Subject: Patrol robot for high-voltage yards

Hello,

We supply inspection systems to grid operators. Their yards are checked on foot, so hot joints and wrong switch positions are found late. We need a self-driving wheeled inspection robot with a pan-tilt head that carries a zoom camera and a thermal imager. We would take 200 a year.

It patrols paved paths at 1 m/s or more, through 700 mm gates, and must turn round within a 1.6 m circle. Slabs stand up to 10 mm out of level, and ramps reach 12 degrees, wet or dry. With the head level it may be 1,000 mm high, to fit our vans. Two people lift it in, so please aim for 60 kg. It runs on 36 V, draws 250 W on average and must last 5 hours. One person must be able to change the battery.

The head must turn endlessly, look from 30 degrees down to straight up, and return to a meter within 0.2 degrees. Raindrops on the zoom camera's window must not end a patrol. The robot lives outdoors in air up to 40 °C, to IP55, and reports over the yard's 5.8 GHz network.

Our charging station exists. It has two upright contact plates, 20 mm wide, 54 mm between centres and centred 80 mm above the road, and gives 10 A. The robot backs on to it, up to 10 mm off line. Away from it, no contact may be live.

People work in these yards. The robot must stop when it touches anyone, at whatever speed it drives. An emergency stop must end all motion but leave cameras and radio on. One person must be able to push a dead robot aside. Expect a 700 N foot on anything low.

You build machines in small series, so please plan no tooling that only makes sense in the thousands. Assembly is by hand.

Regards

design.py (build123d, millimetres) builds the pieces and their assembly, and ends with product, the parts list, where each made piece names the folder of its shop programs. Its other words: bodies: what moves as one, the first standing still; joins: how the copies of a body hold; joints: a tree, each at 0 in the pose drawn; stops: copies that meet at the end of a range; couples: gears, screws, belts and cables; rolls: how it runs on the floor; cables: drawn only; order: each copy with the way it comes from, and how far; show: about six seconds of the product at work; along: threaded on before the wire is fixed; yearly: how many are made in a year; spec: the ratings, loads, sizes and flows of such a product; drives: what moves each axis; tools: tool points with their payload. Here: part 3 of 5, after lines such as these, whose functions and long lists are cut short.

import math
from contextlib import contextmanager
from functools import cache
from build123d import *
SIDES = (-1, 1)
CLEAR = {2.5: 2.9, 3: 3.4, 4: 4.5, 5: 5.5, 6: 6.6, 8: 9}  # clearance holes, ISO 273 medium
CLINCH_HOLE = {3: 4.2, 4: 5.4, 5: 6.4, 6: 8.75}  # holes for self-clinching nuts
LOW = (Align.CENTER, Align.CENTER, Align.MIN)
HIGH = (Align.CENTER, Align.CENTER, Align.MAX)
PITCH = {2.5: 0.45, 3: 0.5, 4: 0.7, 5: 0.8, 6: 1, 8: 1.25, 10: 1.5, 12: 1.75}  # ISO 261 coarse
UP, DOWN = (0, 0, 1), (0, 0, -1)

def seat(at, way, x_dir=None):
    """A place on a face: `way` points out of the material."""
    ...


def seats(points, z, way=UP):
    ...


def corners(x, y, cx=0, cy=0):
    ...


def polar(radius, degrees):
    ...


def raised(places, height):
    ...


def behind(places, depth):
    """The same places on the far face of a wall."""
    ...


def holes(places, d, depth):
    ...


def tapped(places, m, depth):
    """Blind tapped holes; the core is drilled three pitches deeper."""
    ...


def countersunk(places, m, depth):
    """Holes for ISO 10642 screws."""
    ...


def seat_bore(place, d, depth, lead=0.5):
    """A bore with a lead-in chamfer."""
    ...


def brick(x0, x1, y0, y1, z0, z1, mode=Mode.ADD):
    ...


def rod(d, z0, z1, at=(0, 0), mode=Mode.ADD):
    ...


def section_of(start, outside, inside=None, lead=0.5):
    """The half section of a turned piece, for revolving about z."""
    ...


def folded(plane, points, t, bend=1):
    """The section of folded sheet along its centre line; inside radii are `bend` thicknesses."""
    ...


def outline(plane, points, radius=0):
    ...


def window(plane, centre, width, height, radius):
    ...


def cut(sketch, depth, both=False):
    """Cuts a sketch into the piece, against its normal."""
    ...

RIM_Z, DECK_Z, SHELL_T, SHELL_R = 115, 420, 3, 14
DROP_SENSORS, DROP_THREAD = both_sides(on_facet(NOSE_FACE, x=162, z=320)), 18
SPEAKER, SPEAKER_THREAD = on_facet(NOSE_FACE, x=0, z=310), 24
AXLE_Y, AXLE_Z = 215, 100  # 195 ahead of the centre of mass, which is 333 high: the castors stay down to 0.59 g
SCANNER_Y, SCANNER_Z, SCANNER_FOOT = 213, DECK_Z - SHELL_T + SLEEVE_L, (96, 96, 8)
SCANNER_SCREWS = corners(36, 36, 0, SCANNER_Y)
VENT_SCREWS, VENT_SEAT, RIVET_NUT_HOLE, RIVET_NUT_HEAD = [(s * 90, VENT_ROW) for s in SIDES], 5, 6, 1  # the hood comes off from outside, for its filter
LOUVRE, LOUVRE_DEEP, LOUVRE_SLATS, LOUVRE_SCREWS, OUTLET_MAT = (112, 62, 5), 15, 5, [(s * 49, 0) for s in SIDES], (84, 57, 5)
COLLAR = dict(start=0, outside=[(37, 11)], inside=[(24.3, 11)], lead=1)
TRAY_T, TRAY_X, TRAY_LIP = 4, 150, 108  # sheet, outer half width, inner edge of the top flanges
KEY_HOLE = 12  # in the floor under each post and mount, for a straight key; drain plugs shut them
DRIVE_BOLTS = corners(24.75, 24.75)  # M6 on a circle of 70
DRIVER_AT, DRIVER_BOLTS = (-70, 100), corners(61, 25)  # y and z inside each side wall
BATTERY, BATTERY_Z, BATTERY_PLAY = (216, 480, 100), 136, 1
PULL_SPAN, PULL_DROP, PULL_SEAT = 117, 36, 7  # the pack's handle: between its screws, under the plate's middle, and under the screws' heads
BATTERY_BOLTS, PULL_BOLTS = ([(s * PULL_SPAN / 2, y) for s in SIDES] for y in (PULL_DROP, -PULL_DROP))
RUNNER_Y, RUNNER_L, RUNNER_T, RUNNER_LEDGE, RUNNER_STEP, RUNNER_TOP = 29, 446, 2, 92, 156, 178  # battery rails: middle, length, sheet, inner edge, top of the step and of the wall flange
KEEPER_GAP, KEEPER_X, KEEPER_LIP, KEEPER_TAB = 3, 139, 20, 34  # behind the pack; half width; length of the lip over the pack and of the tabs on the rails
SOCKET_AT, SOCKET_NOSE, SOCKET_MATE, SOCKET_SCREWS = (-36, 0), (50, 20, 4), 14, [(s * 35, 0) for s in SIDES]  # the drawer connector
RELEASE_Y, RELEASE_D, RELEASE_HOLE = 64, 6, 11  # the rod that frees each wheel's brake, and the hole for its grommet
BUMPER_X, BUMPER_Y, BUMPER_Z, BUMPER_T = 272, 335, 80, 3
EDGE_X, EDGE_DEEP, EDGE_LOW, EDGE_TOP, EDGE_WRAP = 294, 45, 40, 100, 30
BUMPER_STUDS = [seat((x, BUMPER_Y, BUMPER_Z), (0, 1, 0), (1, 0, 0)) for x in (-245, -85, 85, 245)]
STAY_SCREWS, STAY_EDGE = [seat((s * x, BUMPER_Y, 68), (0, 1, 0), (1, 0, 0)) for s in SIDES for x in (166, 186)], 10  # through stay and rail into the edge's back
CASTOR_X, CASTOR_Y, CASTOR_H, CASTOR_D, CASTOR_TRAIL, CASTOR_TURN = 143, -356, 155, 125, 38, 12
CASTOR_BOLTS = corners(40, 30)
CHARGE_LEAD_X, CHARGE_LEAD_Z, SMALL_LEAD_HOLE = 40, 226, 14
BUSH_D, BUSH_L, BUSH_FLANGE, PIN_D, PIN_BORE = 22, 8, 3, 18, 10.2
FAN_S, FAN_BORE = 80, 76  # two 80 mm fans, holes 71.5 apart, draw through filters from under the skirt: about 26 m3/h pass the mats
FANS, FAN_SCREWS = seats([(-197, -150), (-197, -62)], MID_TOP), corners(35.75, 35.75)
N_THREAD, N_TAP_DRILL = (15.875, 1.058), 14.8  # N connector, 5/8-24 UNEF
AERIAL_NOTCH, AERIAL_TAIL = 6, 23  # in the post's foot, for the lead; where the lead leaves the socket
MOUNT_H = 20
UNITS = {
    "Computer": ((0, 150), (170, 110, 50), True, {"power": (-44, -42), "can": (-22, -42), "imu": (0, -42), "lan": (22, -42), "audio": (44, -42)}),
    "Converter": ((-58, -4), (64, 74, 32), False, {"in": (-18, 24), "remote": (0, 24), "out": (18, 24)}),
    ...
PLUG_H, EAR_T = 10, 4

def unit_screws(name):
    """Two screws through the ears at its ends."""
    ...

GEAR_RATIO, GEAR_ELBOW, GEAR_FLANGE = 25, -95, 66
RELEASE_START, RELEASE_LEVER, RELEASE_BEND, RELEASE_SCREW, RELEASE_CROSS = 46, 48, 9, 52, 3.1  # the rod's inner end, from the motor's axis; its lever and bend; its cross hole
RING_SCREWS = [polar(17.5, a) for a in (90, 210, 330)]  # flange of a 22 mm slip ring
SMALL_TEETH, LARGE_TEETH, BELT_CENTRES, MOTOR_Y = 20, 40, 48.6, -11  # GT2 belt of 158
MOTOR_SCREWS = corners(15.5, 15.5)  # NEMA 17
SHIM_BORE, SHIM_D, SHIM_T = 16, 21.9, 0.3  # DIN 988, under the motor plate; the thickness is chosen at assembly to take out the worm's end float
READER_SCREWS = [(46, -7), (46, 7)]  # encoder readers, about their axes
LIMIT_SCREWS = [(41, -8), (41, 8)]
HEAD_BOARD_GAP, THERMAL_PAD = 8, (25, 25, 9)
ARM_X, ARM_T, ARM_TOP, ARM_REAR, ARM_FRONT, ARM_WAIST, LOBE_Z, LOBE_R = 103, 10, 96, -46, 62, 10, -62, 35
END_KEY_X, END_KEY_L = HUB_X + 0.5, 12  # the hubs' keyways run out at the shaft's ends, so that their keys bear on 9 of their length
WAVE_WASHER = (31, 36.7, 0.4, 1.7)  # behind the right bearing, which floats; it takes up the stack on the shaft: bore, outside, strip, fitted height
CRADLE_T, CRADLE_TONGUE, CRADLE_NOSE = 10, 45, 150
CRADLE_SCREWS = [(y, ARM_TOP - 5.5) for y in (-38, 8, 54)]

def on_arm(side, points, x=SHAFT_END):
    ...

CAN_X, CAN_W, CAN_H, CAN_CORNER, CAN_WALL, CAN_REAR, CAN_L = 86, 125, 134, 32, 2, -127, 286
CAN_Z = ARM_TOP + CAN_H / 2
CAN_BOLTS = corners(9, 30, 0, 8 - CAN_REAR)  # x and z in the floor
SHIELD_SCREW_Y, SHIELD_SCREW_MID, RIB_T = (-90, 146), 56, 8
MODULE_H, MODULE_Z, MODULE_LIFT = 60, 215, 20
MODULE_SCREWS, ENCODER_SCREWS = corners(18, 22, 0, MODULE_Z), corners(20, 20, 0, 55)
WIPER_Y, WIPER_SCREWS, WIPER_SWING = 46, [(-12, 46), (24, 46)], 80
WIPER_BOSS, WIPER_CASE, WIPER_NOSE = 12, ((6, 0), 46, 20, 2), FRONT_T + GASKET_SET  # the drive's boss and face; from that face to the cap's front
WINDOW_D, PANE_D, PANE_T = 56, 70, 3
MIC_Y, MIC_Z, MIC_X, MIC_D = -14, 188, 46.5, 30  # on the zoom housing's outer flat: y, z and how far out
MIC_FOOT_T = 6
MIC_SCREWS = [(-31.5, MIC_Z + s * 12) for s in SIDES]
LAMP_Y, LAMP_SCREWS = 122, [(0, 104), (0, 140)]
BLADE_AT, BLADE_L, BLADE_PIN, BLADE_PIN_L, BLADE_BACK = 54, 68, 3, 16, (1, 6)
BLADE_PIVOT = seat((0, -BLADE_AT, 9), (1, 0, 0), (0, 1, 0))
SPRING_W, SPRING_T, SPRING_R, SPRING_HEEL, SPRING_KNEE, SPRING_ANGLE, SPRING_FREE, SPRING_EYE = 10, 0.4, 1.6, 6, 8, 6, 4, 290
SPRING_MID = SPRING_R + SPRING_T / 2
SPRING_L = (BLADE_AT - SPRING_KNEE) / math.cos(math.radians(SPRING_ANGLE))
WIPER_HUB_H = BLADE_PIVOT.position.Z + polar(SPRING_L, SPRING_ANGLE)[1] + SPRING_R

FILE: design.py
def make_wiper_hub():
    with BuildPart() as hub:
        rod(16, 0, WIPER_HUB_H + 1.5)
        brick(-SPRING_W / 2 - 0.1, SPRING_W / 2 + 0.1, -10, 10, WIPER_HUB_H, WIPER_HUB_H + 2, Mode.SUBTRACT)  # the leaf's seat
        with BuildSketch():  # D hole for the shaft
            Circle(3.05)
            with Locations((0, 4.55)):
                Rectangle(8, 4, mode=Mode.SUBTRACT)
        extrude(amount=4, mode=Mode.SUBTRACT)
        rod(CLEAR[3], 4, WIPER_HUB_H, mode=Mode.SUBTRACT)
    return hub.part


def make_wiper_arm():
    """It is bent SPRING_FREE degrees further than it sits."""
    with BuildPart() as leaf:
        with BuildSketch(Plane.YZ):
            with BuildLine():
                heel = Line((SPRING_HEEL, SPRING_T / 2), (-SPRING_KNEE, SPRING_T / 2))
                knee = JernArc(heel @ 1, heel % 1, SPRING_MID, SPRING_ANGLE)
                reach = PolarLine(knee @ 1, SPRING_L, direction=knee % 1)
                JernArc(reach @ 1, reach % 1, SPRING_MID, SPRING_EYE)
            trace(line_width=SPRING_T)
        extrude(amount=SPRING_W / 2, both=True)
        holes(seats([(0, 0)], SPRING_T), CLEAR[3], SPRING_T)
    return leaf.part


def make_blade_holder():
    (low, top), pin = BLADE_BACK, BLADE_PIVOT.position.Z
    with BuildPart() as holder:
        extrude(window(Plane.XY.offset(low), (0, -BLADE_AT), 6, BLADE_L, 2), amount=top - low)
        extrude(window(Plane.YZ, (-BLADE_AT, (low + pin + 4) / 2), 8, pin + 4 - low, 2), amount=BLADE_PIN_L / 2, both=True)
        brick(-SPRING_W / 2 - 0.3, SPRING_W / 2 + 0.3, 0, -2 * BLADE_AT, top, 2 * pin, Mode.SUBTRACT)
        holes(raised([BLADE_PIVOT], BLADE_PIN_L / 2), BLADE_PIN - 0.1, BLADE_PIN_L)  # the nylon grips the pin
    return holder.part


def make_microphone_holder():
    """Drawn on the housing's flat: z outward, x along the housing, y up from the microphone's axis."""
    with BuildPart() as holder:
        extrude(window(Plane.XY, (0, -9), 36, 30, 4), amount=MIC_FOOT_T)
        brick(-6, 6, -9, 6, MIC_FOOT_T, MIC_X - MIC_D / 2)
        with Locations((0, 0, MIC_X)):
            Cylinder(MIC_D / 2 + 3, 30, rotation=(0, 90, 0))
            Cylinder(MIC_D / 2 + 0.15, 30, rotation=(0, 90, 0), mode=Mode.SUBTRACT)
        holes(seats([(z - MIC_Z, y - MIC_Y) for y, z in MIC_SCREWS], MIC_FOOT_T), CLEAR[3], MIC_FOOT_T)
    return holder.part


def cradle_bolts():
    return [(s * CAN_X + x, CAN_REAR + z) for s in SIDES for x, z in CAN_BOLTS]


def make_cradle_plate():
    half = [(ARM_X, ARM_REAR), (ARM_X, ARM_FRONT), (CRADLE_TONGUE, ARM_FRONT + 20), (CRADLE_TONGUE, CRADLE_NOSE)]
    with BuildPart() as plate:
        extrude(outline(Plane.XY, half + [(-x, y) for x, y in half[::-1]], 9), amount=CRADLE_T)
        extrude(window(Plane.XY, (0, 10), 2 * CRADLE_TONGUE + 34, 88, 10), amount=6, mode=Mode.SUBTRACT)
        for s in SIDES:
            extrude(window(Plane.XY, (s * 24, 104), 32, 80, 10), amount=6, mode=Mode.SUBTRACT)
            tapped(on_arm(s, [(y, z - ARM_TOP + CRADLE_T) for y, z in CRADLE_SCREWS], ARM_X), 4, 12)
        countersunk(seats(cradle_bolts(), 0, DOWN), 5, CRADLE_T)
        holes(seats(LAMP_SCREWS, CRADLE_T), CLEAR[4], CRADLE_T)
    return plate.part


SHIELD_T, SHIELD_GAP, SHIELD_REAR, SHIELD_FRONT = 1.5, 6, -137, 203
SHIELD_TOP_X, SHIELD_X, SHIELD_SKIRT, SHIELD_SWEEP = 120, 159.5, 36, 28
SHIELD_Z = CAN_Z + CAN_H / 2 + SHIELD_GAP  # its underside
SHIELD_SCREWS = [(s * CAN_X, y) for s in SIDES for y in SHIELD_SCREW_Y]


def make_sunshield():
    top = SHIELD_Z + SHIELD_T / 2
    knee = top - (SHIELD_X - SHIELD_TOP_X)
    half = [(SHIELD_TOP_X, top), (SHIELD_X, knee), (SHIELD_X, knee - SHIELD_SKIRT)]
    with BuildPart() as shield:
        extrude(folded(Plane.XZ.offset(-SHIELD_REAR), [(-x, z) for x, z in half[::-1]] + half, SHIELD_T), amount=SHIELD_FRONT - SHIELD_REAR, dir=(0, 1, 0))
        for s in SIDES:  # the sides sweep back from the visor's corners, cut square to the sheet
            run = math.hypot(SHIELD_X - SHIELD_TOP_X, top - knee)
            slope = Plane((s * SHIELD_TOP_X, 0, top), x_dir=(0, 1, 0), z_dir=(-1, 0, -s))
            cut(outline(slope, [(SHIELD_FRONT, 3), (SHIELD_FRONT - SHIELD_SWEEP, run - 3), (SHIELD_FRONT - SHIELD_SWEEP, run + 3), (SHIELD_FRONT + 1, run + 3), (SHIELD_FRONT + 1, 3)]), 3, both=True)
            skirt = Plane((s * SHIELD_X, 0, knee), x_dir=(0, 1, 0), z_dir=(-1, 0, 0))
            cut(outline(skirt, [(SHIELD_FRONT - SHIELD_SWEEP, 0), (SHIELD_FRONT - SHIELD_SWEEP, 3), (SHIELD_FRONT - 2 * SHIELD_SWEEP, SHIELD_SKIRT), (SHIELD_FRONT + 1, SHIELD_SKIRT), (SHIELD_FRONT + 1, 0)]), 3, both=True)
            cut(outline(skirt, [(SHIELD_REAR, SHIELD_SKIRT - 4), (SHIELD_REAR + 4, SHIELD_SKIRT), (SHIELD_REAR, SHIELD_SKIRT)]), 3, both=True)  # no sharp corner
        holes(seats(SHIELD_SCREWS + [(0, SHIELD_SCREW_MID)], SHIELD_Z + SHIELD_T), CLEAR[4], SHIELD_T)
    return shield.part


# ---------------------------------------------------------------- standard parts
CAP_HEAD = {3: 5.5, 4: 7, 5: 8.5, 6: 10, 8: 13, 10: 16}  # ISO 4762
KEY_AF = {3: 2, 4: 2.5, 5: 3, 6: 4, 8: 5, 10: 6.4}
CLINCH = {3: (6.3, 1.5), 4: (7.9, 2), 5: (8.7, 2), 6: (11, 4)}
NUT = {8: (13, 6.8, 9.2), 10: (16, 8.4, 11.4), 12: (18, 10.8, 14.4), 4: (7, 3.2, 5)}  # locknuts: across flats, hexagon, height
WASHER = {5: (5.3, 20, 1.5), 10: (10.5, 20, 2), 12: (13, 30, 6)}
BEARINGS = {"608": (8, 22, 7), "6004": (20, 42, 12), "6904": (20, 37, 9), "6908": (40, 62, 12)}


def hexagon(af, z0, z1, mode=Mode.ADD):
    with BuildSketch(Plane.XY.offset(z0)) as shape:
        RegularPolygon(af / 2, 6, major_radius=False)
    extrude(shape.sketch, amount=z1 - z0, mode=mode)


def make_cap_screw(m, length):
    with BuildPart() as screw:
        revolve(section_of(-length, [(m, 0), (CAP_HEAD[m], m)], lead=0.25), Axis.Z)
        hexagon(KEY_AF[m] * 1.25, 0.45 * m, m, Mode.SUBTRACT)
    return screw.part


def make_button_screw(m, length):
    with BuildPart() as screw:
        with BuildSketch(Plane.XZ):
            with BuildLine():
                Polyline((0.39 * m, 0.55 * m), (0, 0.55 * m), (0, -length), (0.39 * m, -length), (m / 2, 0.11 * m - length), (m / 2, 0), (0.95 * m, 0), (0.95 * m, 0.08 * m))
                RadiusArc((0.95 * m, 0.08 * m), (0.39 * m, 0.55 * m), -1.1 * m)
            make_face()
        revolve(axis=Axis.Z)
        hexagon(KEY_AF[m], 0.2 * m, m, Mode.SUBTRACT)
    return screw.part


def make_countersunk_screw(m, length):
    with BuildPart() as screw:
        revolve(outline(Plane.XZ, [(0, 0), (0, -length), (0.4 * m, -length), (m / 2, 0.1 * m - length), (m / 2, -0.62 * m), (1.12 * m, 0)]), Axis.Z)
        hexagon(KEY_AF[m], -0.45 * m, 0, Mode.SUBTRACT)
    return screw.part


def make_set_screw(m, length):
    with BuildPart() as screw:
        revolve(section_of(-length, [(m, 0)], lead=0.4), Axis.Z)
        hexagon(m / 2, -length / 2, 0, Mode.SUBTRACT)
    return screw.part


def make_clinch_nut(m):
    with BuildPart() as nut:
        rod(CLINCH[m][0], 0, CLINCH[m][1])
        rod(CLINCH_HOLE[m], -0.9, 0)
        rod(m, -1, 5, mode=Mode.SUBTRACT)
    return nut.part


def make_insert(m):
    with BuildPart() as insert:
        rod(m + 1, -4, 0)
        rod(m, -4, 0, mode=Mode.SUBTRACT)
    return insert.part


def make_locknut(m):
    af, high, top = NUT[m]
    with BuildPart() as nut:
        hexagon(af, 0, high)
        with Locations((0, 0, high)):
            Cone(0.47 * af, 0.4 * af, top - high, align=LOW)
        rod(m, 0, top, mode=Mode.SUBTRACT)
    return nut.part


def ring(bore, outside, z0, z1):
    with BuildPart() as plain:
        rod(outside, z0, z1)
        rod(bore, z0, z1, mode=Mode.SUBTRACT)
    return plain.part


def make_washer(m):
    return ring(WASHER[m][0], WASHER[m][1], 0, WASHER[m][2])


def make_spacer(m, length, outside=None):
    return ring(m + 0.2, outside or 2 * m, 0, length)

def make_standoff(m, length):
    with BuildPart() as standoff:
        hexagon(5.5, 0, length)
        rod(m, -6, 0)
        rod(m, length - 6, length, mode=Mode.SUBTRACT)
    return standoff.part


def make_key(length):
    with BuildPart() as key:
        extrude(window(Plane.XY.offset(-3.5), (0, 0), length, 6, 3), amount=6)
    return key.part


def make_dowel(d, length, lead):
    with BuildPart() as pin:
        revolve(section_of(0, [(d, length)], lead=lead), Axis.Z)
    return pin.part


def make_rivet_nut():
    with BuildPart() as nut:
        revolve(section_of(-10, [(RIVET_NUT_HOLE, 0), (9, RIVET_NUT_HEAD)], [(4, -5.5), (4.7, RIVET_NUT_HEAD)], 0.2), Axis.Z)
    return nut.part


def make_worm_shim():
    return ring(SHIM_BORE, SHIM_D, 0, SHIM_T)


def make_wave_washer():
    bore, outside, t, high = WAVE_WASHER
    edges = [Edge.make_spline([(*polar(d / 2, a), (high - t) * (1 + math.cos(math.radians(3 * a))) / 2) for a in range(0, 360, 10)], periodic=True) for d in (bore, outside)]
    with BuildPart() as washer:
        extrude(Face.make_surface_from_curves(*edges), amount=t, dir=UP)
    return washer.part


def make_inner_ring(size):
    bore, outside, width = BEARINGS[size]
    with BuildPart() as inner:
        revolve(section_of(0, [(bore + 0.32 * (outside - bore), width)], [(bore, width)], 0.3), Axis.Z)
        with Locations((0, 0, width / 2)):
            Torus(bore / 2 + 0.16 * (outside - bore), width / 6 + 0.1, mode=Mode.SUBTRACT)  # raceway
    return inner.part


def make_outer_ring(size):
    """With its balls, cage and seals."""
    bore, outside, width = BEARINGS[size]
    with BuildPart() as outer:
        revolve(section_of(0, [(outside, width)], [(bore + 0.32 * (outside - bore) + 0.2, width)], 0.3), Axis.Z)
        with Locations((0, 0, width / 2)):
            Torus(bore / 2 + 0.16 * (outside - bore), width / 6)
        for z in (0, width - 0.5):
            rod(outside - 0.25 * (outside - bore), z, z + 0.5, mode=Mode.SUBTRACT)
    return outer.part


def make_end_key():
    """Form AB: round at x = 0, square at its far end."""
    with BuildPart() as key:
        extrude(window(Plane.XY.offset(-3.5), (END_KEY_L, 0), 2 * END_KEY_L, 6, 3), amount=6)
        split(bisect_by=Plane.YZ.offset(END_KEY_L), keep=Keep.BOTTOM)
    return key.part


def make_sealing_ring():
    return ring(6.2, 9.9, 0, 1)


def make_lip_seal(shaft, outside, w):
    """DIN 3760 type A; z = 0 is its air side."""
    r, h = shaft / 2, (outside - shaft) / 2
    case = [(0.93, 0), (1, 0.1), (1, 0.9), (0.93, 1), (0.76, 1), (0.72, 0.95), (0.72, 0.28)]
    lip = [(0.3, 0.28), (0.25, 0.42), (0.3, 0.56), (0.36, 0.8), (0.3, 0.95), (0.23, 0.95), (0, 0.72), (0.2, 0.28), (0.22, 0)]
    with BuildPart() as seal:
        revolve(outline(Plane.XZ, [(r + a * h, b * w) for a, b in case] + [(r + a * w, b * w) for a, b in lip]), Axis.Z)
    return seal.part


def make_circlip():
    with BuildPart() as clip:
        add(ring(37.5, 44.4, 0, 1.75))
        brick(15, 25, -4, 4, 0, 2, Mode.SUBTRACT)
    return clip.part


def make_pivot_bush():
    with BuildPart() as bush:
        revolve(section_of(BUSH_FLANGE - BUSH_L, [(BUSH_D, 0), (BUSH_D + 6, BUSH_FLANGE)], [(PIN_D + 0.02, BUSH_FLANGE)], 0.3), Axis.Z)
    return bush.part


def make_spindle_nut():
    with BuildPart() as nut:
        revolve(section_of(0, [(45, 7)], [(30, 7)]), Axis.Z)
        with PolarLocations(22.5, 4):
            Box(4, 5, 20, mode=Mode.SUBTRACT)
    return nut.part


def make_grommet(hole, wall):
    with BuildPart() as grommet:
        revolve(section_of(-wall - 2, [(hole + 1.6, -wall), (hole, 0), (hole + 4, 2)], [(hole - 5, 2)]), Axis.Z)
    return grommet.part


def make_drain_plug():
    """Its duckbill lets water out and none in."""
    with BuildPart() as plug:
        revolve(section_of(-TRAY_T - 1, [(KEY_HOLE + 1.6, -TRAY_T), (KEY_HOLE, 0), (KEY_HOLE + 4, 1.5)], [(7, 0.5), (0, 1.5)], 0.3), Axis.Z)
        extrude(outline(Plane.XZ, [(-3, 1.5), (3, 1.5), (0.6, 6), (-0.6, 6)]), amount=4, both=True)
    return plug.part


def make_rubber_mount():
    with BuildPart() as mount:
        rod(20, 0, MOUNT_H)
        holes([seat((0, 0, MOUNT_H), UP), seat((0, 0, 0), DOWN)], 6, 7)
    return mount.part


def make_gland():
    with BuildPart() as gland:
        revolve(section_of(-8, [(12, 19), ], [(5.4, 19)]), Axis.Z)
        hexagon(15, 0, 3.5)
        hexagon(15, 6, 15)
        rod(5.4, -8, 19, mode=Mode.SUBTRACT)
    return gland.part


def make_breather():
    with BuildPart() as vent:
        revolve(section_of(-8, [(12, 0), (16, 7)]), Axis.Z)
        hexagon(17, 0, 4)
    return vent.part


def panel_nut(thread, af, height):
    with BuildPart() as nut:
        hexagon(af, 0, height)
        rod(thread, 0, height, mode=Mode.SUBTRACT)
    return nut.part


def make_gland_nut():
    return panel_nut(12, 15, 3)


# ---------------------------------------------------------------- bought units of the chassis
CASTOR_W, CASTOR_HUB, CASTOR_SHEET, CASTOR_RACE, CASTOR_RACE_H = 37, 44, 3, 64, 11
CASTOR_AXLE = seat((-CASTOR_TRAIL, 0, CASTOR_D / 2 - CASTOR_H), (0, 1, 0), (1, 0, 0))


def make_castor_plate():
    with BuildPart() as plate:
        extrude(window(Plane.XY, (0, 0), 100, 85, 7.5), amount=-CASTOR_SHEET)
        holes(seats(CASTOR_BOLTS, 0), CLEAR[8], CASTOR_SHEET)
        with Locations((0, 0, -CASTOR_SHEET)):
            Cone(0.46 * CASTOR_RACE, 0.36 * CASTOR_RACE, 5.3, align=HIGH)
        rod(12, -17.2, -CASTOR_SHEET)  # king pin
        rod(18, -20, -17.2)
    return plate.part


def make_castor_fork():
    top = -CASTOR_SHEET - CASTOR_RACE_H
    with BuildPart() as fork:
        x = (CASTOR_HUB + CASTOR_SHEET) / 2
        extrude(folded(Plane.YZ, [(-x, -120), (-x, top - CASTOR_SHEET / 2), (x, top - CASTOR_SHEET / 2), (x, -120)], CASTOR_SHEET), amount=80, both=True)
        extrude(outline(Plane.XZ, [(32, 0), (-32, 0), (-54, -108), (-28, -108), (32, -28)], 9), amount=40, both=True, mode=Mode.INTERSECT)
        with Locations((0, 0, top)):
            Cone(CASTOR_RACE / 2, 0.46 * CASTOR_RACE, 5.5, align=LOW)
        rod(12.2, -20, 0, mode=Mode.SUBTRACT)
        with Locations(CASTOR_AXLE):
            Cylinder(5, CASTOR_HUB + 22)
        for s in SIDES:  # axle bolt's head and nut
            with BuildSketch(Plane(CASTOR_AXLE).offset(s * (CASTOR_HUB / 2 + CASTOR_SHEET))):
                RegularPolygon(8, 6, major_radius=False)
            extrude(amount=s * 6.5)
    return fork.part


def make_castor_hub():
    with BuildPart() as hub:
        rod(96, -17, 17)
        for z in (-17, 7):
            rod(84, z, z + 10, mode=Mode.SUBTRACT)
        rod(22, 0.2 - CASTOR_HUB / 2, CASTOR_HUB / 2 - 0.2)
        rod(10.2, -30, 30, mode=Mode.SUBTRACT)
    return hub.part


def make_castor_tyre():
    with BuildPart() as tyre:
        rod(CASTOR_D, -CASTOR_W / 2, CASTOR_W / 2)
        fillet(tyre.edges().filter_by(GeomType.CIRCLE), 8)
        rod(96, -30, 30, mode=Mode.SUBTRACT)
    return tyre.part


MOTOR_SEAT = seat((GEAR_FLANGE, 0, GEAR_ELBOW), (-1, 0, 0), (0, 0, 1))  # on the gearbox; the motor's shaft points along its +z
MOTOR_BOLTS = corners(24.75, 24.75)  # M5 on a circle of 70
BRAKE_END = -97
BRAKE_CAM = seat((0, 0, RELEASE_Y + GEAR_FLANGE - AXLE_Y), (1, 0, 0))  # the hand release's shaft, in the brake
CAM_SCREW = seat((6, 0, RELEASE_SCREW), (1, 0, 0))
CAM_BOSS, CAM_HEAD, RELEASE_SWITCH = 30, 42.1, (34, 24, 12)  # from the motor's axis: end of the brake's boss, and start of the cam's head; the switch lies between them


def make_gearbox_case():
    with BuildPart() as case:
        extrude(window(Plane.XY.offset(-TRAY_T), (0, 0), 62, 62, 4), amount=-10)
        rod(49.97, -TRAY_T, -1)
        rod(60, GEAR_ELBOW + 30, -14)
        extrude(window(Plane.XY.offset(GEAR_ELBOW - 30), (0, 0), 60, 60, 5), amount=60)
        with Locations(MOTOR_SEAT):
            Cylinder(28, 40, align=LOW)
        extrude(window(Plane(MOTOR_SEAT), (0, 0), 60, 60, 4), amount=18)
        rod(17.2, GEAR_ELBOW, 0, mode=Mode.SUBTRACT)
        rod(44.2, GEAR_ELBOW + 12.1, -29.9, mode=Mode.SUBTRACT)
        holes(behind([MOTOR_SEAT], 0), 22.2, GEAR_FLANGE)
        holes(behind([MOTOR_SEAT], -43.9), 24.2, GEAR_FLANGE - 23.7)
        holes(behind([MOTOR_SEAT], 0), 50, 4)
        holes(seats(DRIVE_BOLTS, -TRAY_T), 6, 10)
        holes(behind([MOTOR_SEAT * Pos(*p) for p in MOTOR_BOLTS], 0), 5, 12)
    return case.part


def make_gearbox_output():
    with BuildPart() as shaft:
        revolve(section_of(GEAR_ELBOW + 12.2, [(44, -30), (17, 0), (14, 24)]), Axis.Z)
        extrude(window(Plane.YZ, (0, 12), 5, 18, 2.5), amount=9)
    return shaft.part


def make_gearbox_input():
    with BuildPart() as shaft:
        revolve(section_of(5, [(22, 44), (24, GEAR_FLANGE + 20)], [(14, 30), (0, GEAR_FLANGE + 20)]), Axis.Z)
        brick(-2.5, 2.5, 0, 9.3, 5, 30, Mode.SUBTRACT)
    return shaft.part


def make_drive_motor_housing():
    with BuildPart() as housing:
        extrude(window(Plane.XY, (0, 0), 60, 60, 4), amount=-72)
        for x, y in MOTOR_BOLTS:
            cut(window(Plane.XY.offset(-7), (x * 1.18, y * 1.18), 19, 19, 5), 70)
        rod(49.97, 0, 3)
        rod(52, -64, -8, mode=Mode.SUBTRACT)
        rod(14.2, -8, 3, mode=Mode.SUBTRACT)
        rod(8.2, -72, -64, mode=Mode.SUBTRACT)
        holes(seats(MOTOR_BOLTS, 0), CLEAR[5], 7)
        brick(-8, 8, 30, 40, -30, -12)  # power socket
    return housing.part


def make_drive_stator():
    return ring(29, 52, -60, -12)


def make_drive_rotor():
    with BuildPart() as rotor:
        revolve(section_of(BRAKE_END - 13, [(8, -62), (14, -58), (28, -14), (14, 29)]), Axis.Z)
        extrude(window(Plane.XZ, (0, 17), 5, 18, 2.5), amount=-9)  # key
    return rotor.part


def make_brake():
    """Coil, springs and armature plate."""
    with BuildPart() as body:
        revolve(section_of(BRAKE_END, [(56, -72)], [(15, -77.2), (44, -72)]), Axis.Z)
        with Locations(BRAKE_CAM * Pos(0, 0, CAM_BOSS)):
            Cylinder(7, 6, align=HIGH)
        holes(raised([BRAKE_CAM], CAM_BOSS), 8.1, 14)
    return body.part


def make_brake_cam():
    """A quarter turn lifts the armature plate; it clicks in at both ends."""
    with BuildPart() as cam:
        rod(8, 16.1, CAM_HEAD)
        extrude(window(Plane.XY.offset(CAM_HEAD), (0, 0), 12, 12, 3), amount=16)
        seat_bore(seat((0, 0, CAM_HEAD + 16), UP), RELEASE_D + 0.1, CAM_HEAD + 16 - RELEASE_START)
        holes([CAM_SCREW], CLEAR[3], 6)
        holes([CAM_SCREW], 3, 12)
    return cam.part


def make_release_switch():
    """The cam's shaft runs through it, and forces both its contacts open in the first 10 degrees, before the armature plate lifts."""
    length, width, thick = RELEASE_SWITCH
    with BuildPart() as switch:
        extrude(window(Plane.XY.offset(CAM_BOSS), ((width - length) / 2, 0), length, width, 2), amount=thick)
        holes(seats([(0, 0)], CAM_BOSS + thick), 8.1, thick)
    return switch.part


def make_brake_disc():
    return ring(8, 41, -77, -72.2)


def make_drive_encoder():
    with BuildPart() as encoder:
        revolve(section_of(BRAKE_END - 18, [(44, BRAKE_END)], [(0, BRAKE_END - 14), (8.4, BRAKE_END)], 1), Axis.Z)
        brick(-7, 7, 18, 40, BRAKE_END - 16, BRAKE_END - 2)  # socket for encoder and brake
    return encoder.part


def make_servo_driver():
    """Drawn on the wall: z away from it, x forward."""
    with BuildPart() as driver:
        extrude(window(Plane.XY, (0, 0), 134, 64, 3), amount=6)
        brick(-55, 55, -32, 32, 6, 37)
        holes(seats(DRIVER_BOLTS, 6), 4, 6)
        for y in (-24, -12, 0, 12, 24):
            brick(-50, 50, y - 3, y + 3, 34, 37, Mode.SUBTRACT)
        for s in SIDES:  # sockets at both ends
            for z in (18, 30):
                brick(s * 55, s * (55 + PLUG_H), -20, 20, z - 5, z + 5)
    return driver.part


SOCKET_FLANGE, SOCKET_BACK = 4, 20  # behind the keeper; its leads leave upward


def make_battery():
    """Drawn from its front. The chamfer round its tail leads it into the opening, on to the rails and under the keeper."""
    width, length, height = BATTERY
    with BuildPart() as pack:
        extrude(window(Plane.XY, (0, 0), width, height, 5), amount=-length)
        chamfer(pack.edges().group_by(Axis.Z)[0], 4)
        holes(seats(BATTERY_BOLTS + PULL_BOLTS, 0), 6, 12)
        extrude(window(Plane.XY.offset(-length), SOCKET_AT, *SOCKET_NOSE), amount=SOCKET_MATE + 2, mode=Mode.SUBTRACT)
    return pack.part


def make_battery_socket():
    with BuildPart() as socket:
        extrude(window(Plane.XY.offset(-SOCKET_BACK), (0, 0), *SOCKET_NOSE), amount=SOCKET_BACK + RUNNER_T + KEEPER_GAP + SOCKET_MATE)
        chamfer(socket.edges().group_by(Axis.Z)[-1], 3)
        extrude(window(Plane.XY, (0, 0), 82, 30, 4), amount=-SOCKET_FLANGE)
        holes(seats(SOCKET_SCREWS, 0), CLEAR[4], SOCKET_FLANGE)
    return socket.part


def make_battery_handle():
    with BuildPart() as bow:
        extrude(window(Plane.XZ, (0, 0), PULL_SPAN + 17, 72, 12), amount=10, both=True)
        cut(window(Plane.XZ, (0, 0), PULL_SPAN - 17, 56, 12), 10, both=True)
        split(bisect_by=Plane.XY, keep=Keep.TOP)
        feet = [(x, 0) for x, _ in PULL_BOLTS]
        holes(seats(feet, PULL_SEAT), CLEAR[6], PULL_SEAT)
        holes(seats(feet, PULL_SEAT, DOWN), 11, 30)
    return bow.part


def make_safety_edge():
    """Its ends wrap round the rail's."""
    with BuildPart() as edge:
        brick(-EDGE_X, EDGE_X, BUMPER_Y - EDGE_WRAP, BUMPER_Y + EDGE_DEEP, EDGE_LOW, EDGE_TOP)
        fillet(edge.faces().sort_by(Axis.Y)[-1].edges(), 18)
        brick(-BUMPER_X - 4, BUMPER_X + 4, 0, BUMPER_Y, 0, RIM_Z, Mode.SUBTRACT)
        holes(behind(BUMPER_STUDS + STAY_SCREWS, 0), 5, 8)
    return edge.part


def make_fan():
    with BuildPart() as fan:
        extrude(window(Plane.XY, (0, 0), FAN_S, FAN_S, 4), amount=25)
        rod(FAN_BORE + 1, 0, 25, mode=Mode.SUBTRACT)
        rod(34, 0, 23)
        Box(FAN_S - 2, 3, 3, align=LOW)
        with PolarLocations(26, 7):
            with Locations(Location((0, 0, 13), (50, 0, 0))):
                Box(22, 18, 1.2)
        holes(seats(FAN_SCREWS, 25), 4.3, 25)
    return fan.part


def make_fan_guard():
    with BuildPart() as guard:
        extrude(window(Plane.XY, (0, 0), FAN_S, FAN_S, 4), amount=3)
        for d in range(FAN_BORE, 20, -15):
            rod(d, 0, 3, mode=Mode.SUBTRACT)
            rod(d - 12, 0, 3)
        with PolarLocations(0, 2, angular_range=180):
            Box(FAN_S - 2, 2, 3, align=LOW)
        holes(seats(FAN_SCREWS, 3), CLEAR[4], 3)
    return guard.part


def make_filter_frame():
    with BuildPart() as frame:
        extrude(window(Plane.XY, (0, 0), FAN_S + 4, FAN_S + 4, 4), amount=3)
        rod(FAN_S - 1, 3, 8)
        rod(FAN_S - 0.2, 5, 6)  # bead
        rod(FAN_BORE + 1, 0, 8, mode=Mode.SUBTRACT)
        holes(seats(FAN_SCREWS, 3), CLEAR[4], 3)
    return frame.part


def make_filter_cover():
    """It snaps over the frame's bead and holds the mat behind a star of four bars; a hand pulls it off from under the skirt."""
    with BuildPart() as cover:
        revolve(section_of(3.5, [(FAN_S + 1.8, 10)], [(FAN_S - 1, 5), (FAN_S - 0.2, 6), (FAN_S - 1, 8), (FAN_BORE - 2, 10)], 0.2), Axis.Z)
        with Locations((0, 0, 8)):
            with PolarLocations(0, 4, angular_range=180):
                Box(FAN_S - 2, 3, 2, align=LOW)
    return cover.part


def make_filter_mat():
    with BuildPart() as mat:
        rod(FAN_BORE + 1, 0, 8)
    return mat.part


def make_vent_filter():
    return pad(150, 26, 5)


def make_outlet_filter():
    return pad(*OUTLET_MAT)


ISOLATOR_KNOB = seat((0, -7, UNITS["Isolator"][1][2]), UP)


def make_isolator_knob():
    with BuildPart() as knob:
        rod(12, -9.9, 0.2)
        rod(32, 0.2, 3)
        extrude(window(Plane.XY.offset(3), (0, 0), 31, 8, 3.5), amount=11, taper=3)
    return knob.part


def make_unit(name):
    (cx, cy), (length, width, height), along_x, sockets = UNITS[name]
    with BuildPart() as box:
        extrude(window(Plane.XY, (0, 0), length, width, 3), amount=height)
        extrude(window(Plane.XY, (0, 0), *((length + 24, 14) if along_x else (14, width + 24)), 3), amount=EAR_T)
        holes(seats([(x - cx, y - cy) for x, y in unit_screws(name)], EAR_T), CLEAR[3], EAR_T)
        if name == "Isolator":
            holes([ISOLATOR_KNOB], 12.2, 10)
        for x, y in sockets.values():
            brick(x - 6, x + 6, y - 5, y + 5, height, height + PLUG_H)
        if name in ("Computer", "Converter"):  # cooling fins
            for k in range(-(length // 20), length // 20 + 1):
                brick(9 * k - 3, 9 * k + 3, *((-28, width) if along_x else (-width, 12)), height - 10, height, Mode.SUBTRACT)
    return box.part


def make_scanner_base():
    with BuildPart() as base:
        extrude(window(Plane.XY, (0, 0), *SCANNER_FOOT), amount=6)
        rod(88, 6, 70)
        holes(seats([(x, y - SCANNER_Y) for x, y in SCANNER_SCREWS], 6), CLEAR[5], 6)
        rod(10, -12, 0)  # its plug reaches through the deck
    return base.part


def make_scanner_hood():
    with BuildPart() as hood:
        with Locations((0, 0, 70)):
            Cone(36, 42, 48, align=LOW)
        rod(88, 118, 126)
        fillet(hood.edges().group_by(Axis.Z)[-1], 3)
    return hood.part


SONAR_SEAT, SONAR_DEEP = COLLAR["outside"][0][1], 16


def make_sonar_body():
    with BuildPart() as body:
        revolve(section_of(-SONAR_DEEP, [(24, SONAR_SEAT), (35, SONAR_SEAT + 3.5)], [(0, SONAR_SEAT), (19, SONAR_SEAT + 3.5)], 1), Axis.Z)
    return body.part


def make_sonar_face():
    with BuildPart() as face:
        revolve(section_of(SONAR_SEAT, [(19, SONAR_SEAT + 3.5)], lead=1), Axis.Z)
    return face.part


def make_sonar_nut():
    return panel_nut(24, 29, 4)


NOSE_UNIT_DEEP = 14  # of the drop sensors' and the loudspeaker's threaded barrels


def make_drop_sensor():
    """Its slanted window looks at the road 450 ahead."""
    with BuildPart() as sensor:
        revolve(section_of(-NOSE_UNIT_DEEP, [(DROP_THREAD, 0), (24, 20)]), Axis.Z)
        split(bisect_by=Plane((0, -12, 3), z_dir=(0, -1, 1)), keep=Keep.BOTTOM)
    return sensor.part


def make_drop_sensor_nut():
    return panel_nut(DROP_THREAD, 22, 4)


def make_loudspeaker():
    with BuildPart() as speaker:
        revolve(section_of(-NOSE_UNIT_DEEP, [(SPEAKER_THREAD, 0), (56, 18)], lead=1), Axis.Z)
        with BuildSketch(Plane.XY.offset(18)):
            with GridLocations(0, 6, 1, 5):
                SlotOverall(38, 2.5)
        extrude(amount=-2, mode=Mode.SUBTRACT)
    return speaker.part


def make_aerial_socket():
    with BuildPart() as socket:
        hexagon(19, 0, 4)
        rod(N_THREAD[0], -16, 16)
        rod(5, -AERIAL_TAIL, -16)
    return socket.part


def make_thin_nut():
    return panel_nut(16, 19, 3)


WHIP_L, WHIP_D, STUB_L = 468, 14, 50


def make_aerial_plug():
    with BuildPart() as plug:
        revolve(section_of(5, [(20, 18), (17, 24)], [(N_THREAD[0], 16), (0, 24)], 0.7), Axis.Z)
    return plug.part


def make_whip():
    with BuildPart() as whip:
        rod(WHIP_D, 24, WHIP_L)
        fillet(whip.edges().group_by(Axis.Z)[-1], 5)
    return whip.part


def make_stub():
    with BuildPart() as stub:
        revolve(outline(Plane.XZ, [(0, 24), (6.5, 24), (6.5, 34), (4, 40), (3, STUB_L - 1), (2, STUB_L), (0, STUB_L)]), Axis.Z)
    return stub.part


STOP_RISE, STOP_DEEP, SWITCH_DEEP = 39, 47, 45


def make_stop_body():
    with BuildPart() as body:
        revolve(section_of(-13, [(22, 0), (29.5, 11)], [(0, 5), (18.3, 11)], 0.8), Axis.Z)
    return body.part


def make_stop_head():
    with BuildPart() as head:
        rod(40, 20, STOP_RISE)
        fillet(head.edges().group_by(Axis.Z)[-1], 7)
        fillet(head.edges().group_by(Axis.Z)[0], 1.5)
        rod(18, 10.2, 20)
    return head.part


def make_switch_nut():
    with BuildPart() as nut:
        add(ring(22, 29, 0, 6))
        with PolarLocations(14.5, 12):
            Cylinder(1.45, 14, mode=Mode.SUBTRACT)
    return nut.part


def contact_blocks(count, top, deep):
    with BuildPart() as contacts:
        extrude(window(Plane.XY.offset(top), (0, 0), 29.5, 29.5, 2), amount=-6)
        with Locations((0, 0, top - 6)):
            with GridLocations(10, 0, count, 1):
                Box(9.7, 38, deep + top - 6, align=HIGH)
    return contacts.part


def make_stop_contacts():
    return contact_blocks(2, -13, STOP_DEEP)


def make_selector_body():
    with BuildPart() as body:
        revolve(section_of(-16, [(22, 0), (30, 9)], [(0, 2), (23.3, 9)], 1), Axis.Z)
    return body.part


def make_selector_handle():
    with BuildPart() as handle:
        rod(23, 2, 9.5)
        extrude(window(Plane.XY.offset(9.5), (0, 0.5), 8, 27, 3.5), amount=15.5, taper=3)
        brick(-0.8, 0.8, 2, 13, 24.5, 26, Mode.SUBTRACT)
    return handle.part


def make_selector_contacts():
    return contact_blocks(1, -16, SWITCH_DEEP)


def make_reset_body():
    with BuildPart() as body:
        revolve(section_of(-30, [(20, -16), (22, 0), (25, 2.2)], [(0, -6), (17.2, 2.2)], 0.6), Axis.Z)
    return body.part


def make_reset_button():
    with BuildPart() as button:
        revolve(section_of(-3, [(17, 2.5)]), Axis.Z)
    return button.part


def make_reset_nut():
    return panel_nut(22, 25, 3)


def make_pilot_bezel():
    with BuildPart() as bezel:
        revolve(section_of(-26, [(16, 0), (18, 2)]), Axis.Z)
    return bezel.part


def make_pilot_lens():
    with BuildPart() as lens:
        rod(16, 2, 7)
        fillet(lens.edges().group_by(Axis.Z)[-1], 4)
    return lens.part


# ---------------------------------------------------------------- bought units of the head
STEPPER_S, STEPPER_L, PULLEY_X, PULLEY_HUB, BELT_W = 42.3, 48, 42, 8, 10
STEPPER_END = -STEPPER_L - 24  # behind its brake
STEPPER_PLUG, STEPPER_BRAKE_LEAD = Pos(0, -10, STEPPER_END - 4), Pos(12, 4, STEPPER_END)


def stepper_block(top, length):
    with BuildSketch(Plane.XY.offset(top)) as square:
        Rectangle(STEPPER_S, STEPPER_S)
        chamfer(square.vertices(), 4.5)
    extrude(square.sketch, amount=-length)


def make_stepper_case():
    with BuildPart() as case:
        stepper_block(0, STEPPER_L)
        rod(22, 0, 2)
        rod(22.4, 9 - STEPPER_L, -8, mode=Mode.SUBTRACT)
        rod(5.2, 3 - STEPPER_L, 2, mode=Mode.SUBTRACT)
        holes(seats(MOTOR_SCREWS, 0), 3, 4.5)
        rod(36, STEPPER_END, -STEPPER_L)  # spring brake
        with Locations(STEPPER_PLUG):
            Box(14, 8, 4, align=LOW)
    return case.part


def make_stepper_rotor():
    with BuildPart() as rotor:
        revolve(section_of(4 - STEPPER_L, [(5, 10 - STEPPER_L), (22, -9), (5, 24)], lead=0.3), Axis.Z)
        brick(-3, 3, 2, 3, 9, 24, Mode.SUBTRACT)
    return rotor.part


def pulley(teeth, bore, hub, screw):
    """GT2; its set screw lies along +y."""
    outside, face = 2 * teeth / math.pi - 0.51, BELT_W + 1
    with BuildPart() as wheel:
        revolve(section_of(0, [(hub, PULLEY_HUB), (outside + 3, PULLEY_HUB + 1), (outside, PULLEY_HUB + 1 + face), (outside + 3, PULLEY_HUB + 2 + face)], [(bore, PULLEY_HUB + 2 + face)], 0.2), Axis.Z)
        with BuildSketch(Plane.XY.offset(PULLEY_HUB + 1)):
            with PolarLocations(outside / 2, teeth):
                Rectangle(1.5, 1.15)
        extrude(amount=face, mode=Mode.SUBTRACT)
        holes([seat((0, hub / 2, PULLEY_HUB / 2), (0, 1, 0))], screw, hub / 2)
    return wheel.part


def make_small_pulley():
    return pulley(SMALL_TEETH, 5, 15, 3)


def make_large_pulley():
    return pulley(LARGE_TEETH, 8, 18, 4)


def make_belt():  # its teeth are not drawn
    with BuildPart() as belt:
        for out, mode in ((0.6, Mode.ADD), (-0.255, Mode.SUBTRACT)):
            large, small = LARGE_TEETH / math.pi + out, SMALL_TEETH / math.pi + out
            lean = math.degrees(math.acos((large - small) / BELT_CENTRES))
            a, b = [[(x + polar(r, s * lean)[0], polar(r, s * lean)[1]) for s in SIDES] for x, r in ((0, large), (BELT_CENTRES, small))]
            with BuildSketch():
                with BuildLine():
                    ThreePointArc(a[0], (-large, 0), a[1])
                    Line(a[1], b[1])
                    ThreePointArc(b[1], (BELT_CENTRES + small, 0), b[0])
                    Line(b[0], a[0])
                make_face()
            extrude(amount=BELT_W / 2, both=True, mode=mode)
    return belt.part


def make_pan_encoder_ring():
    return ring(30, 51, 0, 8)


def make_tilt_encoder_ring():
    return ring(20.04, 51, 0, 8)


def make_encoder_reader():
    with BuildPart() as reader:
        brick(25.8, 52, -12, 12, 0, 8)
        holes(seats(READER_SCREWS, 8), CLEAR[3], 8)
        holes(seats(READER_SCREWS, 8), 6, 2)
    return reader.part


def make_slip_ring():
    with BuildPart() as capsule:
        revolve(section_of(-2.4, [(44.5, 0), (22, 28)], [(0, 4), (12.2, 24), (8.2, 28)], 0.3), Axis.Z)
        holes(seats(RING_SCREWS, 0), CLEAR[3], 2.4)
    return capsule.part


def make_slip_ring_rotor():
    """Its leads turn it with the column."""
    with BuildPart() as rotor:
        rod(12, 4.1, 23.9)
        rod(8, 23.9, 35)
    return rotor.part


def make_limit_switch():
    with BuildPart() as fork:
        brick(24, 45, -4, 4, 0, 10)
        brick(23, 35, -5, 5, 3, 7, Mode.SUBTRACT)
        extrude(window(Plane.XY, (41, 0), 8, 24, 2), amount=2)
        holes(seats(LIMIT_SCREWS, 2), 3.2, 2)
    return fork.part


def make_elbow_plug():
    with BuildPart() as plug:
        rod(12, -9, 0)
        rod(20, 0, 24)
        fillet(plug.edges().group_by(Axis.Z)[-1], 5)
        with Locations(seat((0, 0, 14), (0, 1, 0))):
            Cylinder(7, 30, align=LOW)
    return plug.part


def camera(width, back, lens_d, lens_z):
    """Drawn about its optical axis; z = 0 is the middle of its foot."""
    with BuildPart() as module:
        extrude(window(Plane.XY.offset(back), (0, 0), width, MODULE_H, 3), amount=lens_z - back)
        rod(lens_d, lens_z, CAN_L - MODULE_Z - 3)
        rod(lens_d - 8, CAN_L - MODULE_Z - 6, CAN_L, mode=Mode.SUBTRACT)
        brick(-8, 8, 6, 14, back - 5, back)  # socket
        holes([seat((x, -MODULE_H / 2, z - MODULE_Z), (0, -1, 0)) for x, z in MODULE_SCREWS], 3, 8)
    return module.part


def make_zoom_camera():
    return camera(50, -45, 48, 50)


def make_thermal_camera():
    return camera(48, -30, 52, 30)


VIDEO_PLUGS = [(x, y) for y in (-9, 9) for x in (-18, -6, 6, 18)]


def make_video_encoder():
    with BuildPart() as module:
        extrude(window(Plane.XY, (0, 0), 50, 50, 3), amount=3)
        brick(-24, 24, -15, 15, 3, 14)
        for x, y in VIDEO_PLUGS:
            brick(x - 4, x + 4, y - 4, y + 4, 14, 20)
        holes(seats(corners(20, 20), 3), CLEAR[3], 3)
    return module.part


def pad(length, width, height):
    with BuildPart() as block:
        extrude(window(Plane.XY, (0, 0), length, width, 2), amount=height)
    return block.part


def make_heater():
    return pad(46, 26, 1.5)


def make_thermal_pad():
    return pad(*THERMAL_PAD)


def make_desiccant():
    return pad(44, 32, 10)


def pane():
    with BuildPart() as glass:
        revolve(section_of(0, [(PANE_D, PANE_T)], lead=0.3), Axis.Z)
    return glass.part


def make_glass_window():
    return pane()


def make_germanium_window():
    return pane()


def make_wiper_drive():
    with BuildPart() as drive:
        extrude(window(Plane.XY, *WIPER_CASE), amount=-36)
        rod(WIPER_BOSS, 0, WIPER_NOSE + 1)
        rod(6.1, -10, WIPER_NOSE + 1, mode=Mode.SUBTRACT)
        holes(seats([(x, y - WIPER_Y) for x, y in WIPER_SCREWS], 0), 3, 7)
    return drive.part


def make_wiper_shaft():
    with BuildPart() as shaft:
        rod(6, -9.8, WIPER_NOSE + 7)
        brick(-4, 4, 2.5, 4, WIPER_NOSE + 2, WIPER_NOSE + 7, Mode.SUBTRACT)
        holes(seats([(0, 0)], WIPER_NOSE + 7), 3, 7)
    return shaft.part


def make_wiper_blade():
    """Its thin lip lies over on the glass, and is drawn 0.2 into it."""
    half = [(2.5, BLADE_BACK[0]), (2.5, -0.4), (0.5, -1), (0.3, -3.2)]
    with BuildPart() as blade:
        extrude(outline(Plane.XZ.offset(BLADE_AT), half + [(-x, z) for x, z in half[::-1]]), amount=BLADE_L / 2, both=True)
    return blade.part


MIC_REAR, MIC_FRONT, MIC_PLUG, MIC_BOOT = -42, 46, 16, 8


def make_microphone():
    with BuildPart() as mic:
        rod(MIC_D, MIC_REAR, MIC_FRONT)
        fillet(mic.edges().group_by(Axis.Z)[-1], 5)
        with PolarLocations(6, 6):
            with Locations((0, 0, MIC_FRONT)):
                Cylinder(1.5, 6, mode=Mode.SUBTRACT)
    return mic.part


def make_microphone_plug():
    with BuildPart() as plug:
        rod(MIC_D + 1, MIC_REAR - MIC_PLUG, MIC_REAR)
        fillet(plug.edges().group_by(Axis.Z)[0], 7)
        with Locations((0, 0, MIC_REAR - MIC_PLUG)):
            Cone(4, 8, MIC_BOOT, align=HIGH)  # strain relief
    return plug.part


LAMP_H, LAMP_D, LAMP_L = 27, 38, 60


def make_lamp_body():
    with BuildPart() as lamp:
        brick(-8, 8, -24, 24, 0, LAMP_H - 10)
        with Locations(seat((0, -LAMP_L / 2 + 4, LAMP_H), (0, 1, 0))):
            Cylinder(LAMP_D / 2, LAMP_L, align=LOW)
        holes([seat((0, LAMP_L / 2 + 4, LAMP_H), (0, 1, 0))], 32, 3)
        holes(seats([(x, y - LAMP_Y) for x, y in LAMP_SCREWS], 0, DOWN), 4, 10)
    return lamp.part


def make_lamp_lens():
    with BuildPart() as lens:
        rod(32, -3, 0)
    return lens.part


def make_air_sensor():
    with BuildPart() as sensor:
        extrude(window(Plane.XY, (0, 0), 24, 36, 3), amount=-14)
        holes(seats([(0, 0)], 0), 4, 8)
    return sensor.part


# ---------------------------------------------------------------- the parts list
WHITE, IVORY, BLACK = "#ecece8 paint", "#e2dfd3 paint", "black plastic"
AL, SHEET_AL, STAINLESS = "aluminium 6061-T6", "aluminium 5052-H32", "stainless steel 303"
PIECES, PLACES, BODIES, JOINS, ORDER = {}, {}, {"frame": []}, [], [[]]


def made(material, finish, *names):
    for name in names:
        PIECES[name] = {"folder": name.lower().replace(" ", "_"), "material": material, "finish": finish}


def bought(sold_as, *parts):
    """Each part of the unit: name, material, finish, grams, and its threads if it has any."""
    for name, material, finish, grams, *threads in parts:
        PIECES[name] = {"bought": sold_as, "material": material, "finish": finish, "grams": grams, **({"threads": threads[0]} if threads else {})}


def female(places, m, depth, pitch=None):
    return [{"male": False, "d": m, "pitch": pitch or PITCH[m], "from": list(p.position), "to": list((p * Pos(0, 0, -depth)).position)} for p in places]


def male(d, pitch, z0, z1):
    return [{"male": True, "d": d, "pitch": pitch, "from": [0, 0, z0], "to": [0, 0, z1]}]


def nut_thread(d, pitch, height):
    return female(seats([(0, 0)], height), d, height, pitch)


made("ABS", WHITE, "Shell", "Hatch", "Pedestal", "Nose panel")
made("PA12", WHITE, "Tail panel", "Vent hood", "Louvre")
made("ABS", "white plastic", "Hatch frame")
made("PA12", BLACK, "Slot insert", "Wiper hub", "Blade holder")
made("stainless spring steel 301", "stainless steel", "Wiper arm")
made("PA12", "#9a9c98 paint", "Microphone holder", "Cable box")
made("acetal (POM)", "white plastic", "Sensor collar")
made("acetal (POM)", BLACK, "Grip")
made("phosphor bronze", "nickel", "Charging contact")
PIECES["Wiper arm"]["flexible"] = PIECES["Charging contact"]["flexible"] = True
made("stainless steel 304", "stainless steel", "Release lever")
made(SHEET_AL, "#8f938c anodised aluminium", "Name plate")
made(SHEET_AL, "aluminium", "Tray", "Bulkhead", "Tail bridge", "Mid deck", "Shell bracket", "Battery plate", "Motor plate", "Splash guard",
     "Front bulkhead", "Battery rail", "Battery keeper", "Front handle", "Rear handle", "Left stay", "Right stay")
made(SHEET_AL, "black anodised aluminium", "Window ring")
made(SHEET_AL, IVORY, "Rear cap", "Sunshield")
made(SHEET_AL, "black paint", "Castor beam", "Bumper rail")
made(AL, "aluminium", "Deck post", "Mast post", "Aerial post", "Deck plate", "Mast plate", "Axle housing", "Pan hub", "Worm block", "Column floor", "Camera sled", "Trip ring", "Head cleat")
made("aluminium A356", "aluminium", "Rim")
made(AL, "#26282a paint", "Pan base")
made(AL, IVORY, "Left cheek", "Right cheek", "Left arm", "Right arm", "Cradle plate", "Zoom cap", "Thermal cap")
made("aluminium 6063-T6", IVORY, "Column hood", "Thermal housing", "Zoom housing")
made(STAINLESS, "stainless steel", "Pivot pin", "Bearing spacer", "Pan spindle", "Pan spacer", "Tilt shaft", "Tilt hub")
made("steel C45", "zinc steel", "Axle")
made("rubber NR", "black rubber", "Tyre")
made("rubber EPDM", "black rubber", "Cap gasket", "Window gasket", "Wiper gasket")
made("foam", "black foam", "Pedestal seal", "Base gasket", "Box gasket", "Battery seal", "Bulkhead seal", "Deck coaming", "Shell washer", "Side pad", "Scanner gasket", "Aerial seal")  # closed-cell EPDM
made("phenolic laminate", "#7a4a28 plastic", "Equipment plate", "Contact carrier")
made("FR4", "green", "Power board", "Head board")

bought("EPDM foam sealing tape 15 x 4.8, self-adhesive", ("Hatch seal", "foam", "black foam", 11))
bought("acrylic foam bonding tape, 3.2 thick", ("Frame tape", "foam", "grey foam", 46))
bought("hollow EPDM sponge P-profile seal 21 x 10, self-adhesive", ("Deck seal", "rubber EPDM", "black rubber", 130))
bought("ground worm of a lapped worm gear set, module 1.5, one start, case-hardened, ends finished to order", ("Worm", "case-hardening steel 16MnCr5", "steel", 89))
for name, bore, grams in (("Pan wheel", 30, 400), ("Tilt wheel", 20, 335)):
    bought(f"throated worm wheel of a lapped worm gear set, module 1.5, 50 teeth, CuSn12, bore {bore} with keyway", (name, "phosphor bronze", "bronze", grams))
bought("acrylic foam glazing tape ring 70 x 57 x 1.2", ("Glazing tape", "foam", "black foam", 1))
bought("outdoor trolley castor 125, grey rubber, sealed swivel, plate holes 80 x 60, 100 kg", ("Castor plate", "zinc steel", "zinc steel", 304), ("Castor fork", "zinc steel", "zinc steel", 430),
       ("Castor hub", "PP", "#b9b9b0 plastic", 130), ("Castor tyre", "rubber", "#55524c rubber", 246))
bought("right-angle planetary gearbox 60 mm, 25:1, 40 N m, keyed shaft 14",
       ("Gearbox case", "aluminium", "aluminium", 1350, female(seats(DRIVE_BOLTS, -TRAY_T), 6, 10) + female(behind([MOTOR_SEAT * Pos(*p) for p in MOTOR_BOLTS], 0), 5, 12)),
       ("Gearbox output", "steel", "steel", 200), ("Gearbox input", "steel", "steel", 150))
bought("servo motor 60 mm, 36 V 200 W, 0.64 N m, 3000 rpm, with 24 V spring brake 0.6 N m, latching hand release with monitoring switch (2 NC, positive opening) and 2500-line encoder",
       ("Drive motor housing", "aluminium", "black paint", 270), ("Drive stator", "steel", "copper", 450), ("Drive rotor", "steel", "steel", 280),
       ("Brake", "steel", "zinc steel", 285), ("Brake cam", "steel", "zinc steel", 20, female(raised([CAM_SCREW], -9), 3, 3)), ("Brake disc", "steel", "blackened steel", 25), ("Drive encoder", "PC", BLACK, 55),
       ("Release switch", "PBT", BLACK, 15))
bought("servo driver 24 to 48 V, 10 A, 25 A peak, CANopen, with brake output and safe torque off", ("Servo driver", "aluminium", "black anodised aluminium", 330, female(seats(DRIVER_BOLTS, 0, DOWN), 4, 6)))
bought("lithium iron phosphate battery 36 V 50 Ah, flame-retardant case, with protection, balancing, thermistor and charge gauge on CAN, and a recessed drawer plug",
       ("Battery", "ABS V0", "#27508c plastic", 16000, female(seats(BATTERY_BOLTS + PULL_BOLTS, 0), 6, 12)))
bought("blind-mate drawer connector, 2 x 50 A and 4 signal contacts, its insert floating by 1.5", ("Battery socket", "PBT", BLACK, 55))
bought("bridge handle, glass-filled nylon, for two M6 screws 117 apart", ("Battery handle", "PA6", BLACK, 40))
bought("foam safety bumper 588 x 60 x 45 with wrapped ends, 35 of overtravel, switch strip with 8.2 kohm end resistor", ("Safety edge", "foam", "black rubber", 520, female(behind(BUMPER_STUDS + STAY_SCREWS, 0), 5, 8)))
bought("axial fan 80 x 80 x 25, 24 V 3 W, 70 m3/h, 55 Pa", ("Fan", "PBT", BLACK, 85))
bought("finger guard for an 80 mm fan", ("Fan guard", "PA6", BLACK, 10))
bought("filter for an 80 mm fan, IP55, with snap-on cover", ("Filter frame", "PA6", BLACK, 9), ("Filter cover", "PA6", BLACK, 6), ("Filter mat", "felt", "white felt", 2))
bought("filter mat 150 x 26 x 5, IP55, with an adhesive edge", ("Vent filter", "felt", "white felt", 1))
bought("filter mat 84 x 57 x 5, IP55", ("Outlet filter", "felt", "white felt", 1))
bought("fanless industrial computer 24 V 35 W", ("Computer", "aluminium", "#3a3d42 anodised aluminium", 1250))
bought("DC converter 36 V to 24 V, 240 W, with remote on", ("Converter", "aluminium", "aluminium", 300))
bought("industrial Ethernet switch, 5 ports, 24 V 4 W, one with power over Ethernet", ("Ethernet switch", "steel", "#2f5d8a paint", 220))
bought("wireless bridge 5.8 GHz, power over Ethernet 24 V 8 W", ("Radio", "aluminium", "grey paint", 180))
bought("inertial measurement unit, USB 5 V 0.5 W", ("Inertial unit", "aluminium", "orange paint", 30))
bought("DC contactor 50 A with mirror contact, coil 24 V 3 W", ("Contactor", "PBT", BLACK, 190))
bought("safety relay 24 V 2 W, category 3: two-channel stop input, 8.2 kohm edge input with timed override, monitored reset, feedback loop, 3 forcibly guided outputs 6 A", ("Safety relay", "PA6", "yellow plastic", 180))
bought("battery isolator switch 48 V 50 A, rotary, latching, with plug-in terminals", ("Isolator", "PBT", BLACK, 95), ("Isolator knob", "PBT", "red plastic", 8))
bought("fuse block 58 V with fuses of 30 A, 15 A and 10 A, and a minus bar", ("Main fuse", "PBT", "red plastic", 75))
bought("ideal diode module 60 V 20 A with charger-present output", ("Charge diode", "aluminium", "black anodised aluminium", 45))
bought("laser scanner 190 degrees, 25 Hz, 24 V 10 W, IP67", ("Scanner base", "aluminium", "grey paint", 850), ("Scanner hood", "PC", BLACK, 250))
bought("ultrasonic sensor M24, 0.2 to 3 m, 24 V 0.5 W, RS-485, IP67, with its sealing ring", ("Sonar body", "PBT", "#46604a plastic", 25, male(24, 1.5, -SONAR_DEEP, SONAR_SEAT)), ("Sonar face", "PBT", "#d5d8cc plastic", 4))
bought("panel nut M24x1.5, nylon", ("Sonar nut", "PA6", BLACK, 2, nut_thread(24, 1.5, 4)))
bought("optical distance sensor M18 with angled head, 0.1 to 2 m, 24 V 0.5 W, RS-485, IP67, with its sealing ring", ("Drop sensor", "PBT", BLACK, 18, male(DROP_THREAD, 1, -NOSE_UNIT_DEEP, 0)))
bought("panel nut M18x1, nylon", ("Drop sensor nut", "PA6", BLACK, 1, nut_thread(DROP_THREAD, 1, 4)))
bought("panel loudspeaker 56, 8 ohm 3 W, M24 barrel, IP67, with its sealing ring", ("Loudspeaker", "PBT", BLACK, 55, male(SPEAKER_THREAD, 1.5, -NOSE_UNIT_DEEP, 0)))
bought("N bulkhead socket 50 ohm with O-ring, crimped on an RG316 pigtail with an MMCX plug for the radio", ("Aerial socket", "brass", "nickel", 38, male(*N_THREAD, -16, 0) + male(*N_THREAD, 4, 16)))
bought("panel nut M16x1, nickel-plated brass", ("Thin nut", "brass", "nickel", 3, nut_thread(16, 1, 3)))
N_PLUG_THREAD = female(seats([(0, 0)], 16), N_THREAD[0], 11, N_THREAD[1])
bought("omnidirectional antenna 5.8 GHz 12 dBi, glass fibre, N plug", ("Whip plug", "brass", "nickel", 30, N_PLUG_THREAD), ("Whip", "glass fibre", "#23201e plastic", 110))
bought("stub antenna 5.8 GHz 3 dBi, N plug", ("Stub plug", "brass", "nickel", 30, N_PLUG_THREAD), ("Stub", "TPE", BLACK, 4))
bought("red mushroom stop switch 40, for a 22 mm hole, latching, 2 NC, 24 V 3 A, IP65, with its sealing ring", ("Stop body", "PA6", BLACK, 14, male(22, 1.5, -13, -0.5)), ("Stop head", "PA6", "#c8302c plastic", 14),
       ("Stop nut", "PA6", "grey plastic", 3, nut_thread(22, 1.5, 6)), ("Stop contacts", "PA6", "grey plastic", 28))
bought("rotary on-off switch for a 22 mm hole, latching, 1 NO, 24 V 3 A, IP65, with its sealing ring", ("Selector body", "PA6", BLACK, 12, male(22, 1.5, -16, -0.5)), ("Selector handle", "PA6", BLACK, 7),
       ("Selector nut", "PA6", "grey plastic", 3, nut_thread(22, 1.5, 6)), ("Selector contacts", "PA6", "grey plastic", 20))
bought("stainless reset key for a 22 mm hole, momentary, 24 V 5 A, IP65, with its sealing ring", ("Reset body", "stainless steel 304", "stainless steel", 29, male(22, 1, -16, 0)), ("Reset button", "stainless steel 304", "stainless steel", 5),
       ("Reset nut", "brass", "nickel", 5, nut_thread(22, 1, 3)))
bought("domed status light for a 16 mm hole, red LED, 24 V 0.5 W, IP67, with its sealing ring", ("Pilot bezel", "brass", "nickel", 22, male(16, 1, -24, 0)), ("Pilot lens", "PC", "red plastic", 1))
bought("rubber buffer mount 20 x 20 M6, two tapped holes", ("Rubber mount", "rubber NR", "black rubber", 18, female([seat((0, 0, MOUNT_H), UP), seat((0, 0, 0), DOWN)], 6, 7)))
for hole in (RELEASE_HOLE, SMALL_LEAD_HOLE):
    bought(f"rubber grommet for a hole of {hole}, wall 4", (f"Grommet {hole}x4", "rubber EPDM", "black rubber", 2))
bought("rubber duckbill drain plug for a hole of 12, wall 4", ("Drain plug", "rubber EPDM", "black rubber", 1))
bought("blind rivet nut M4, flat head, for sheet 0.5 to 3, aluminium", ("Rivet nut M4", "aluminium", "aluminium", 0.5, female(seats([(0, 0)], -5.5), 4, 4.5)))
bought("wave washer for a ball bearing of 37, 36.7 x 31 x 0.4, free height 3, working height 1.7", ("Wave washer", "spring steel", "blackened steel", 1))
PIECES["Wave washer"]["flexible"] = True
bought("shim ring DIN 988 16 x 22 x 0.3, or as measured from 0.15 to 0.7 in steps of 0.05", ("Worm shim", "steel", "steel", 0.4))
bought("aluminium sealing ring DIN 7603 A 6 x 10 x 1", ("Sealing ring", "aluminium", "aluminium", 0.1))
bought("flanged polymer plain bearing 18 x 22 x 8, flange 28 x 3", ("Pivot bush", "acetal (POM)", "grey plastic", 2.4))
bought("bore circlip DIN 472 42 x 1.75", ("Circlip", "spring steel", "blackened steel", 5))
PIECES["Circlip"]["flexible"] = True
bought("bearing locknut KM6, M30x1.5, self-locking", ("Spindle nut", "steel", "steel", 43, nut_thread(30, 1.5, 7)))
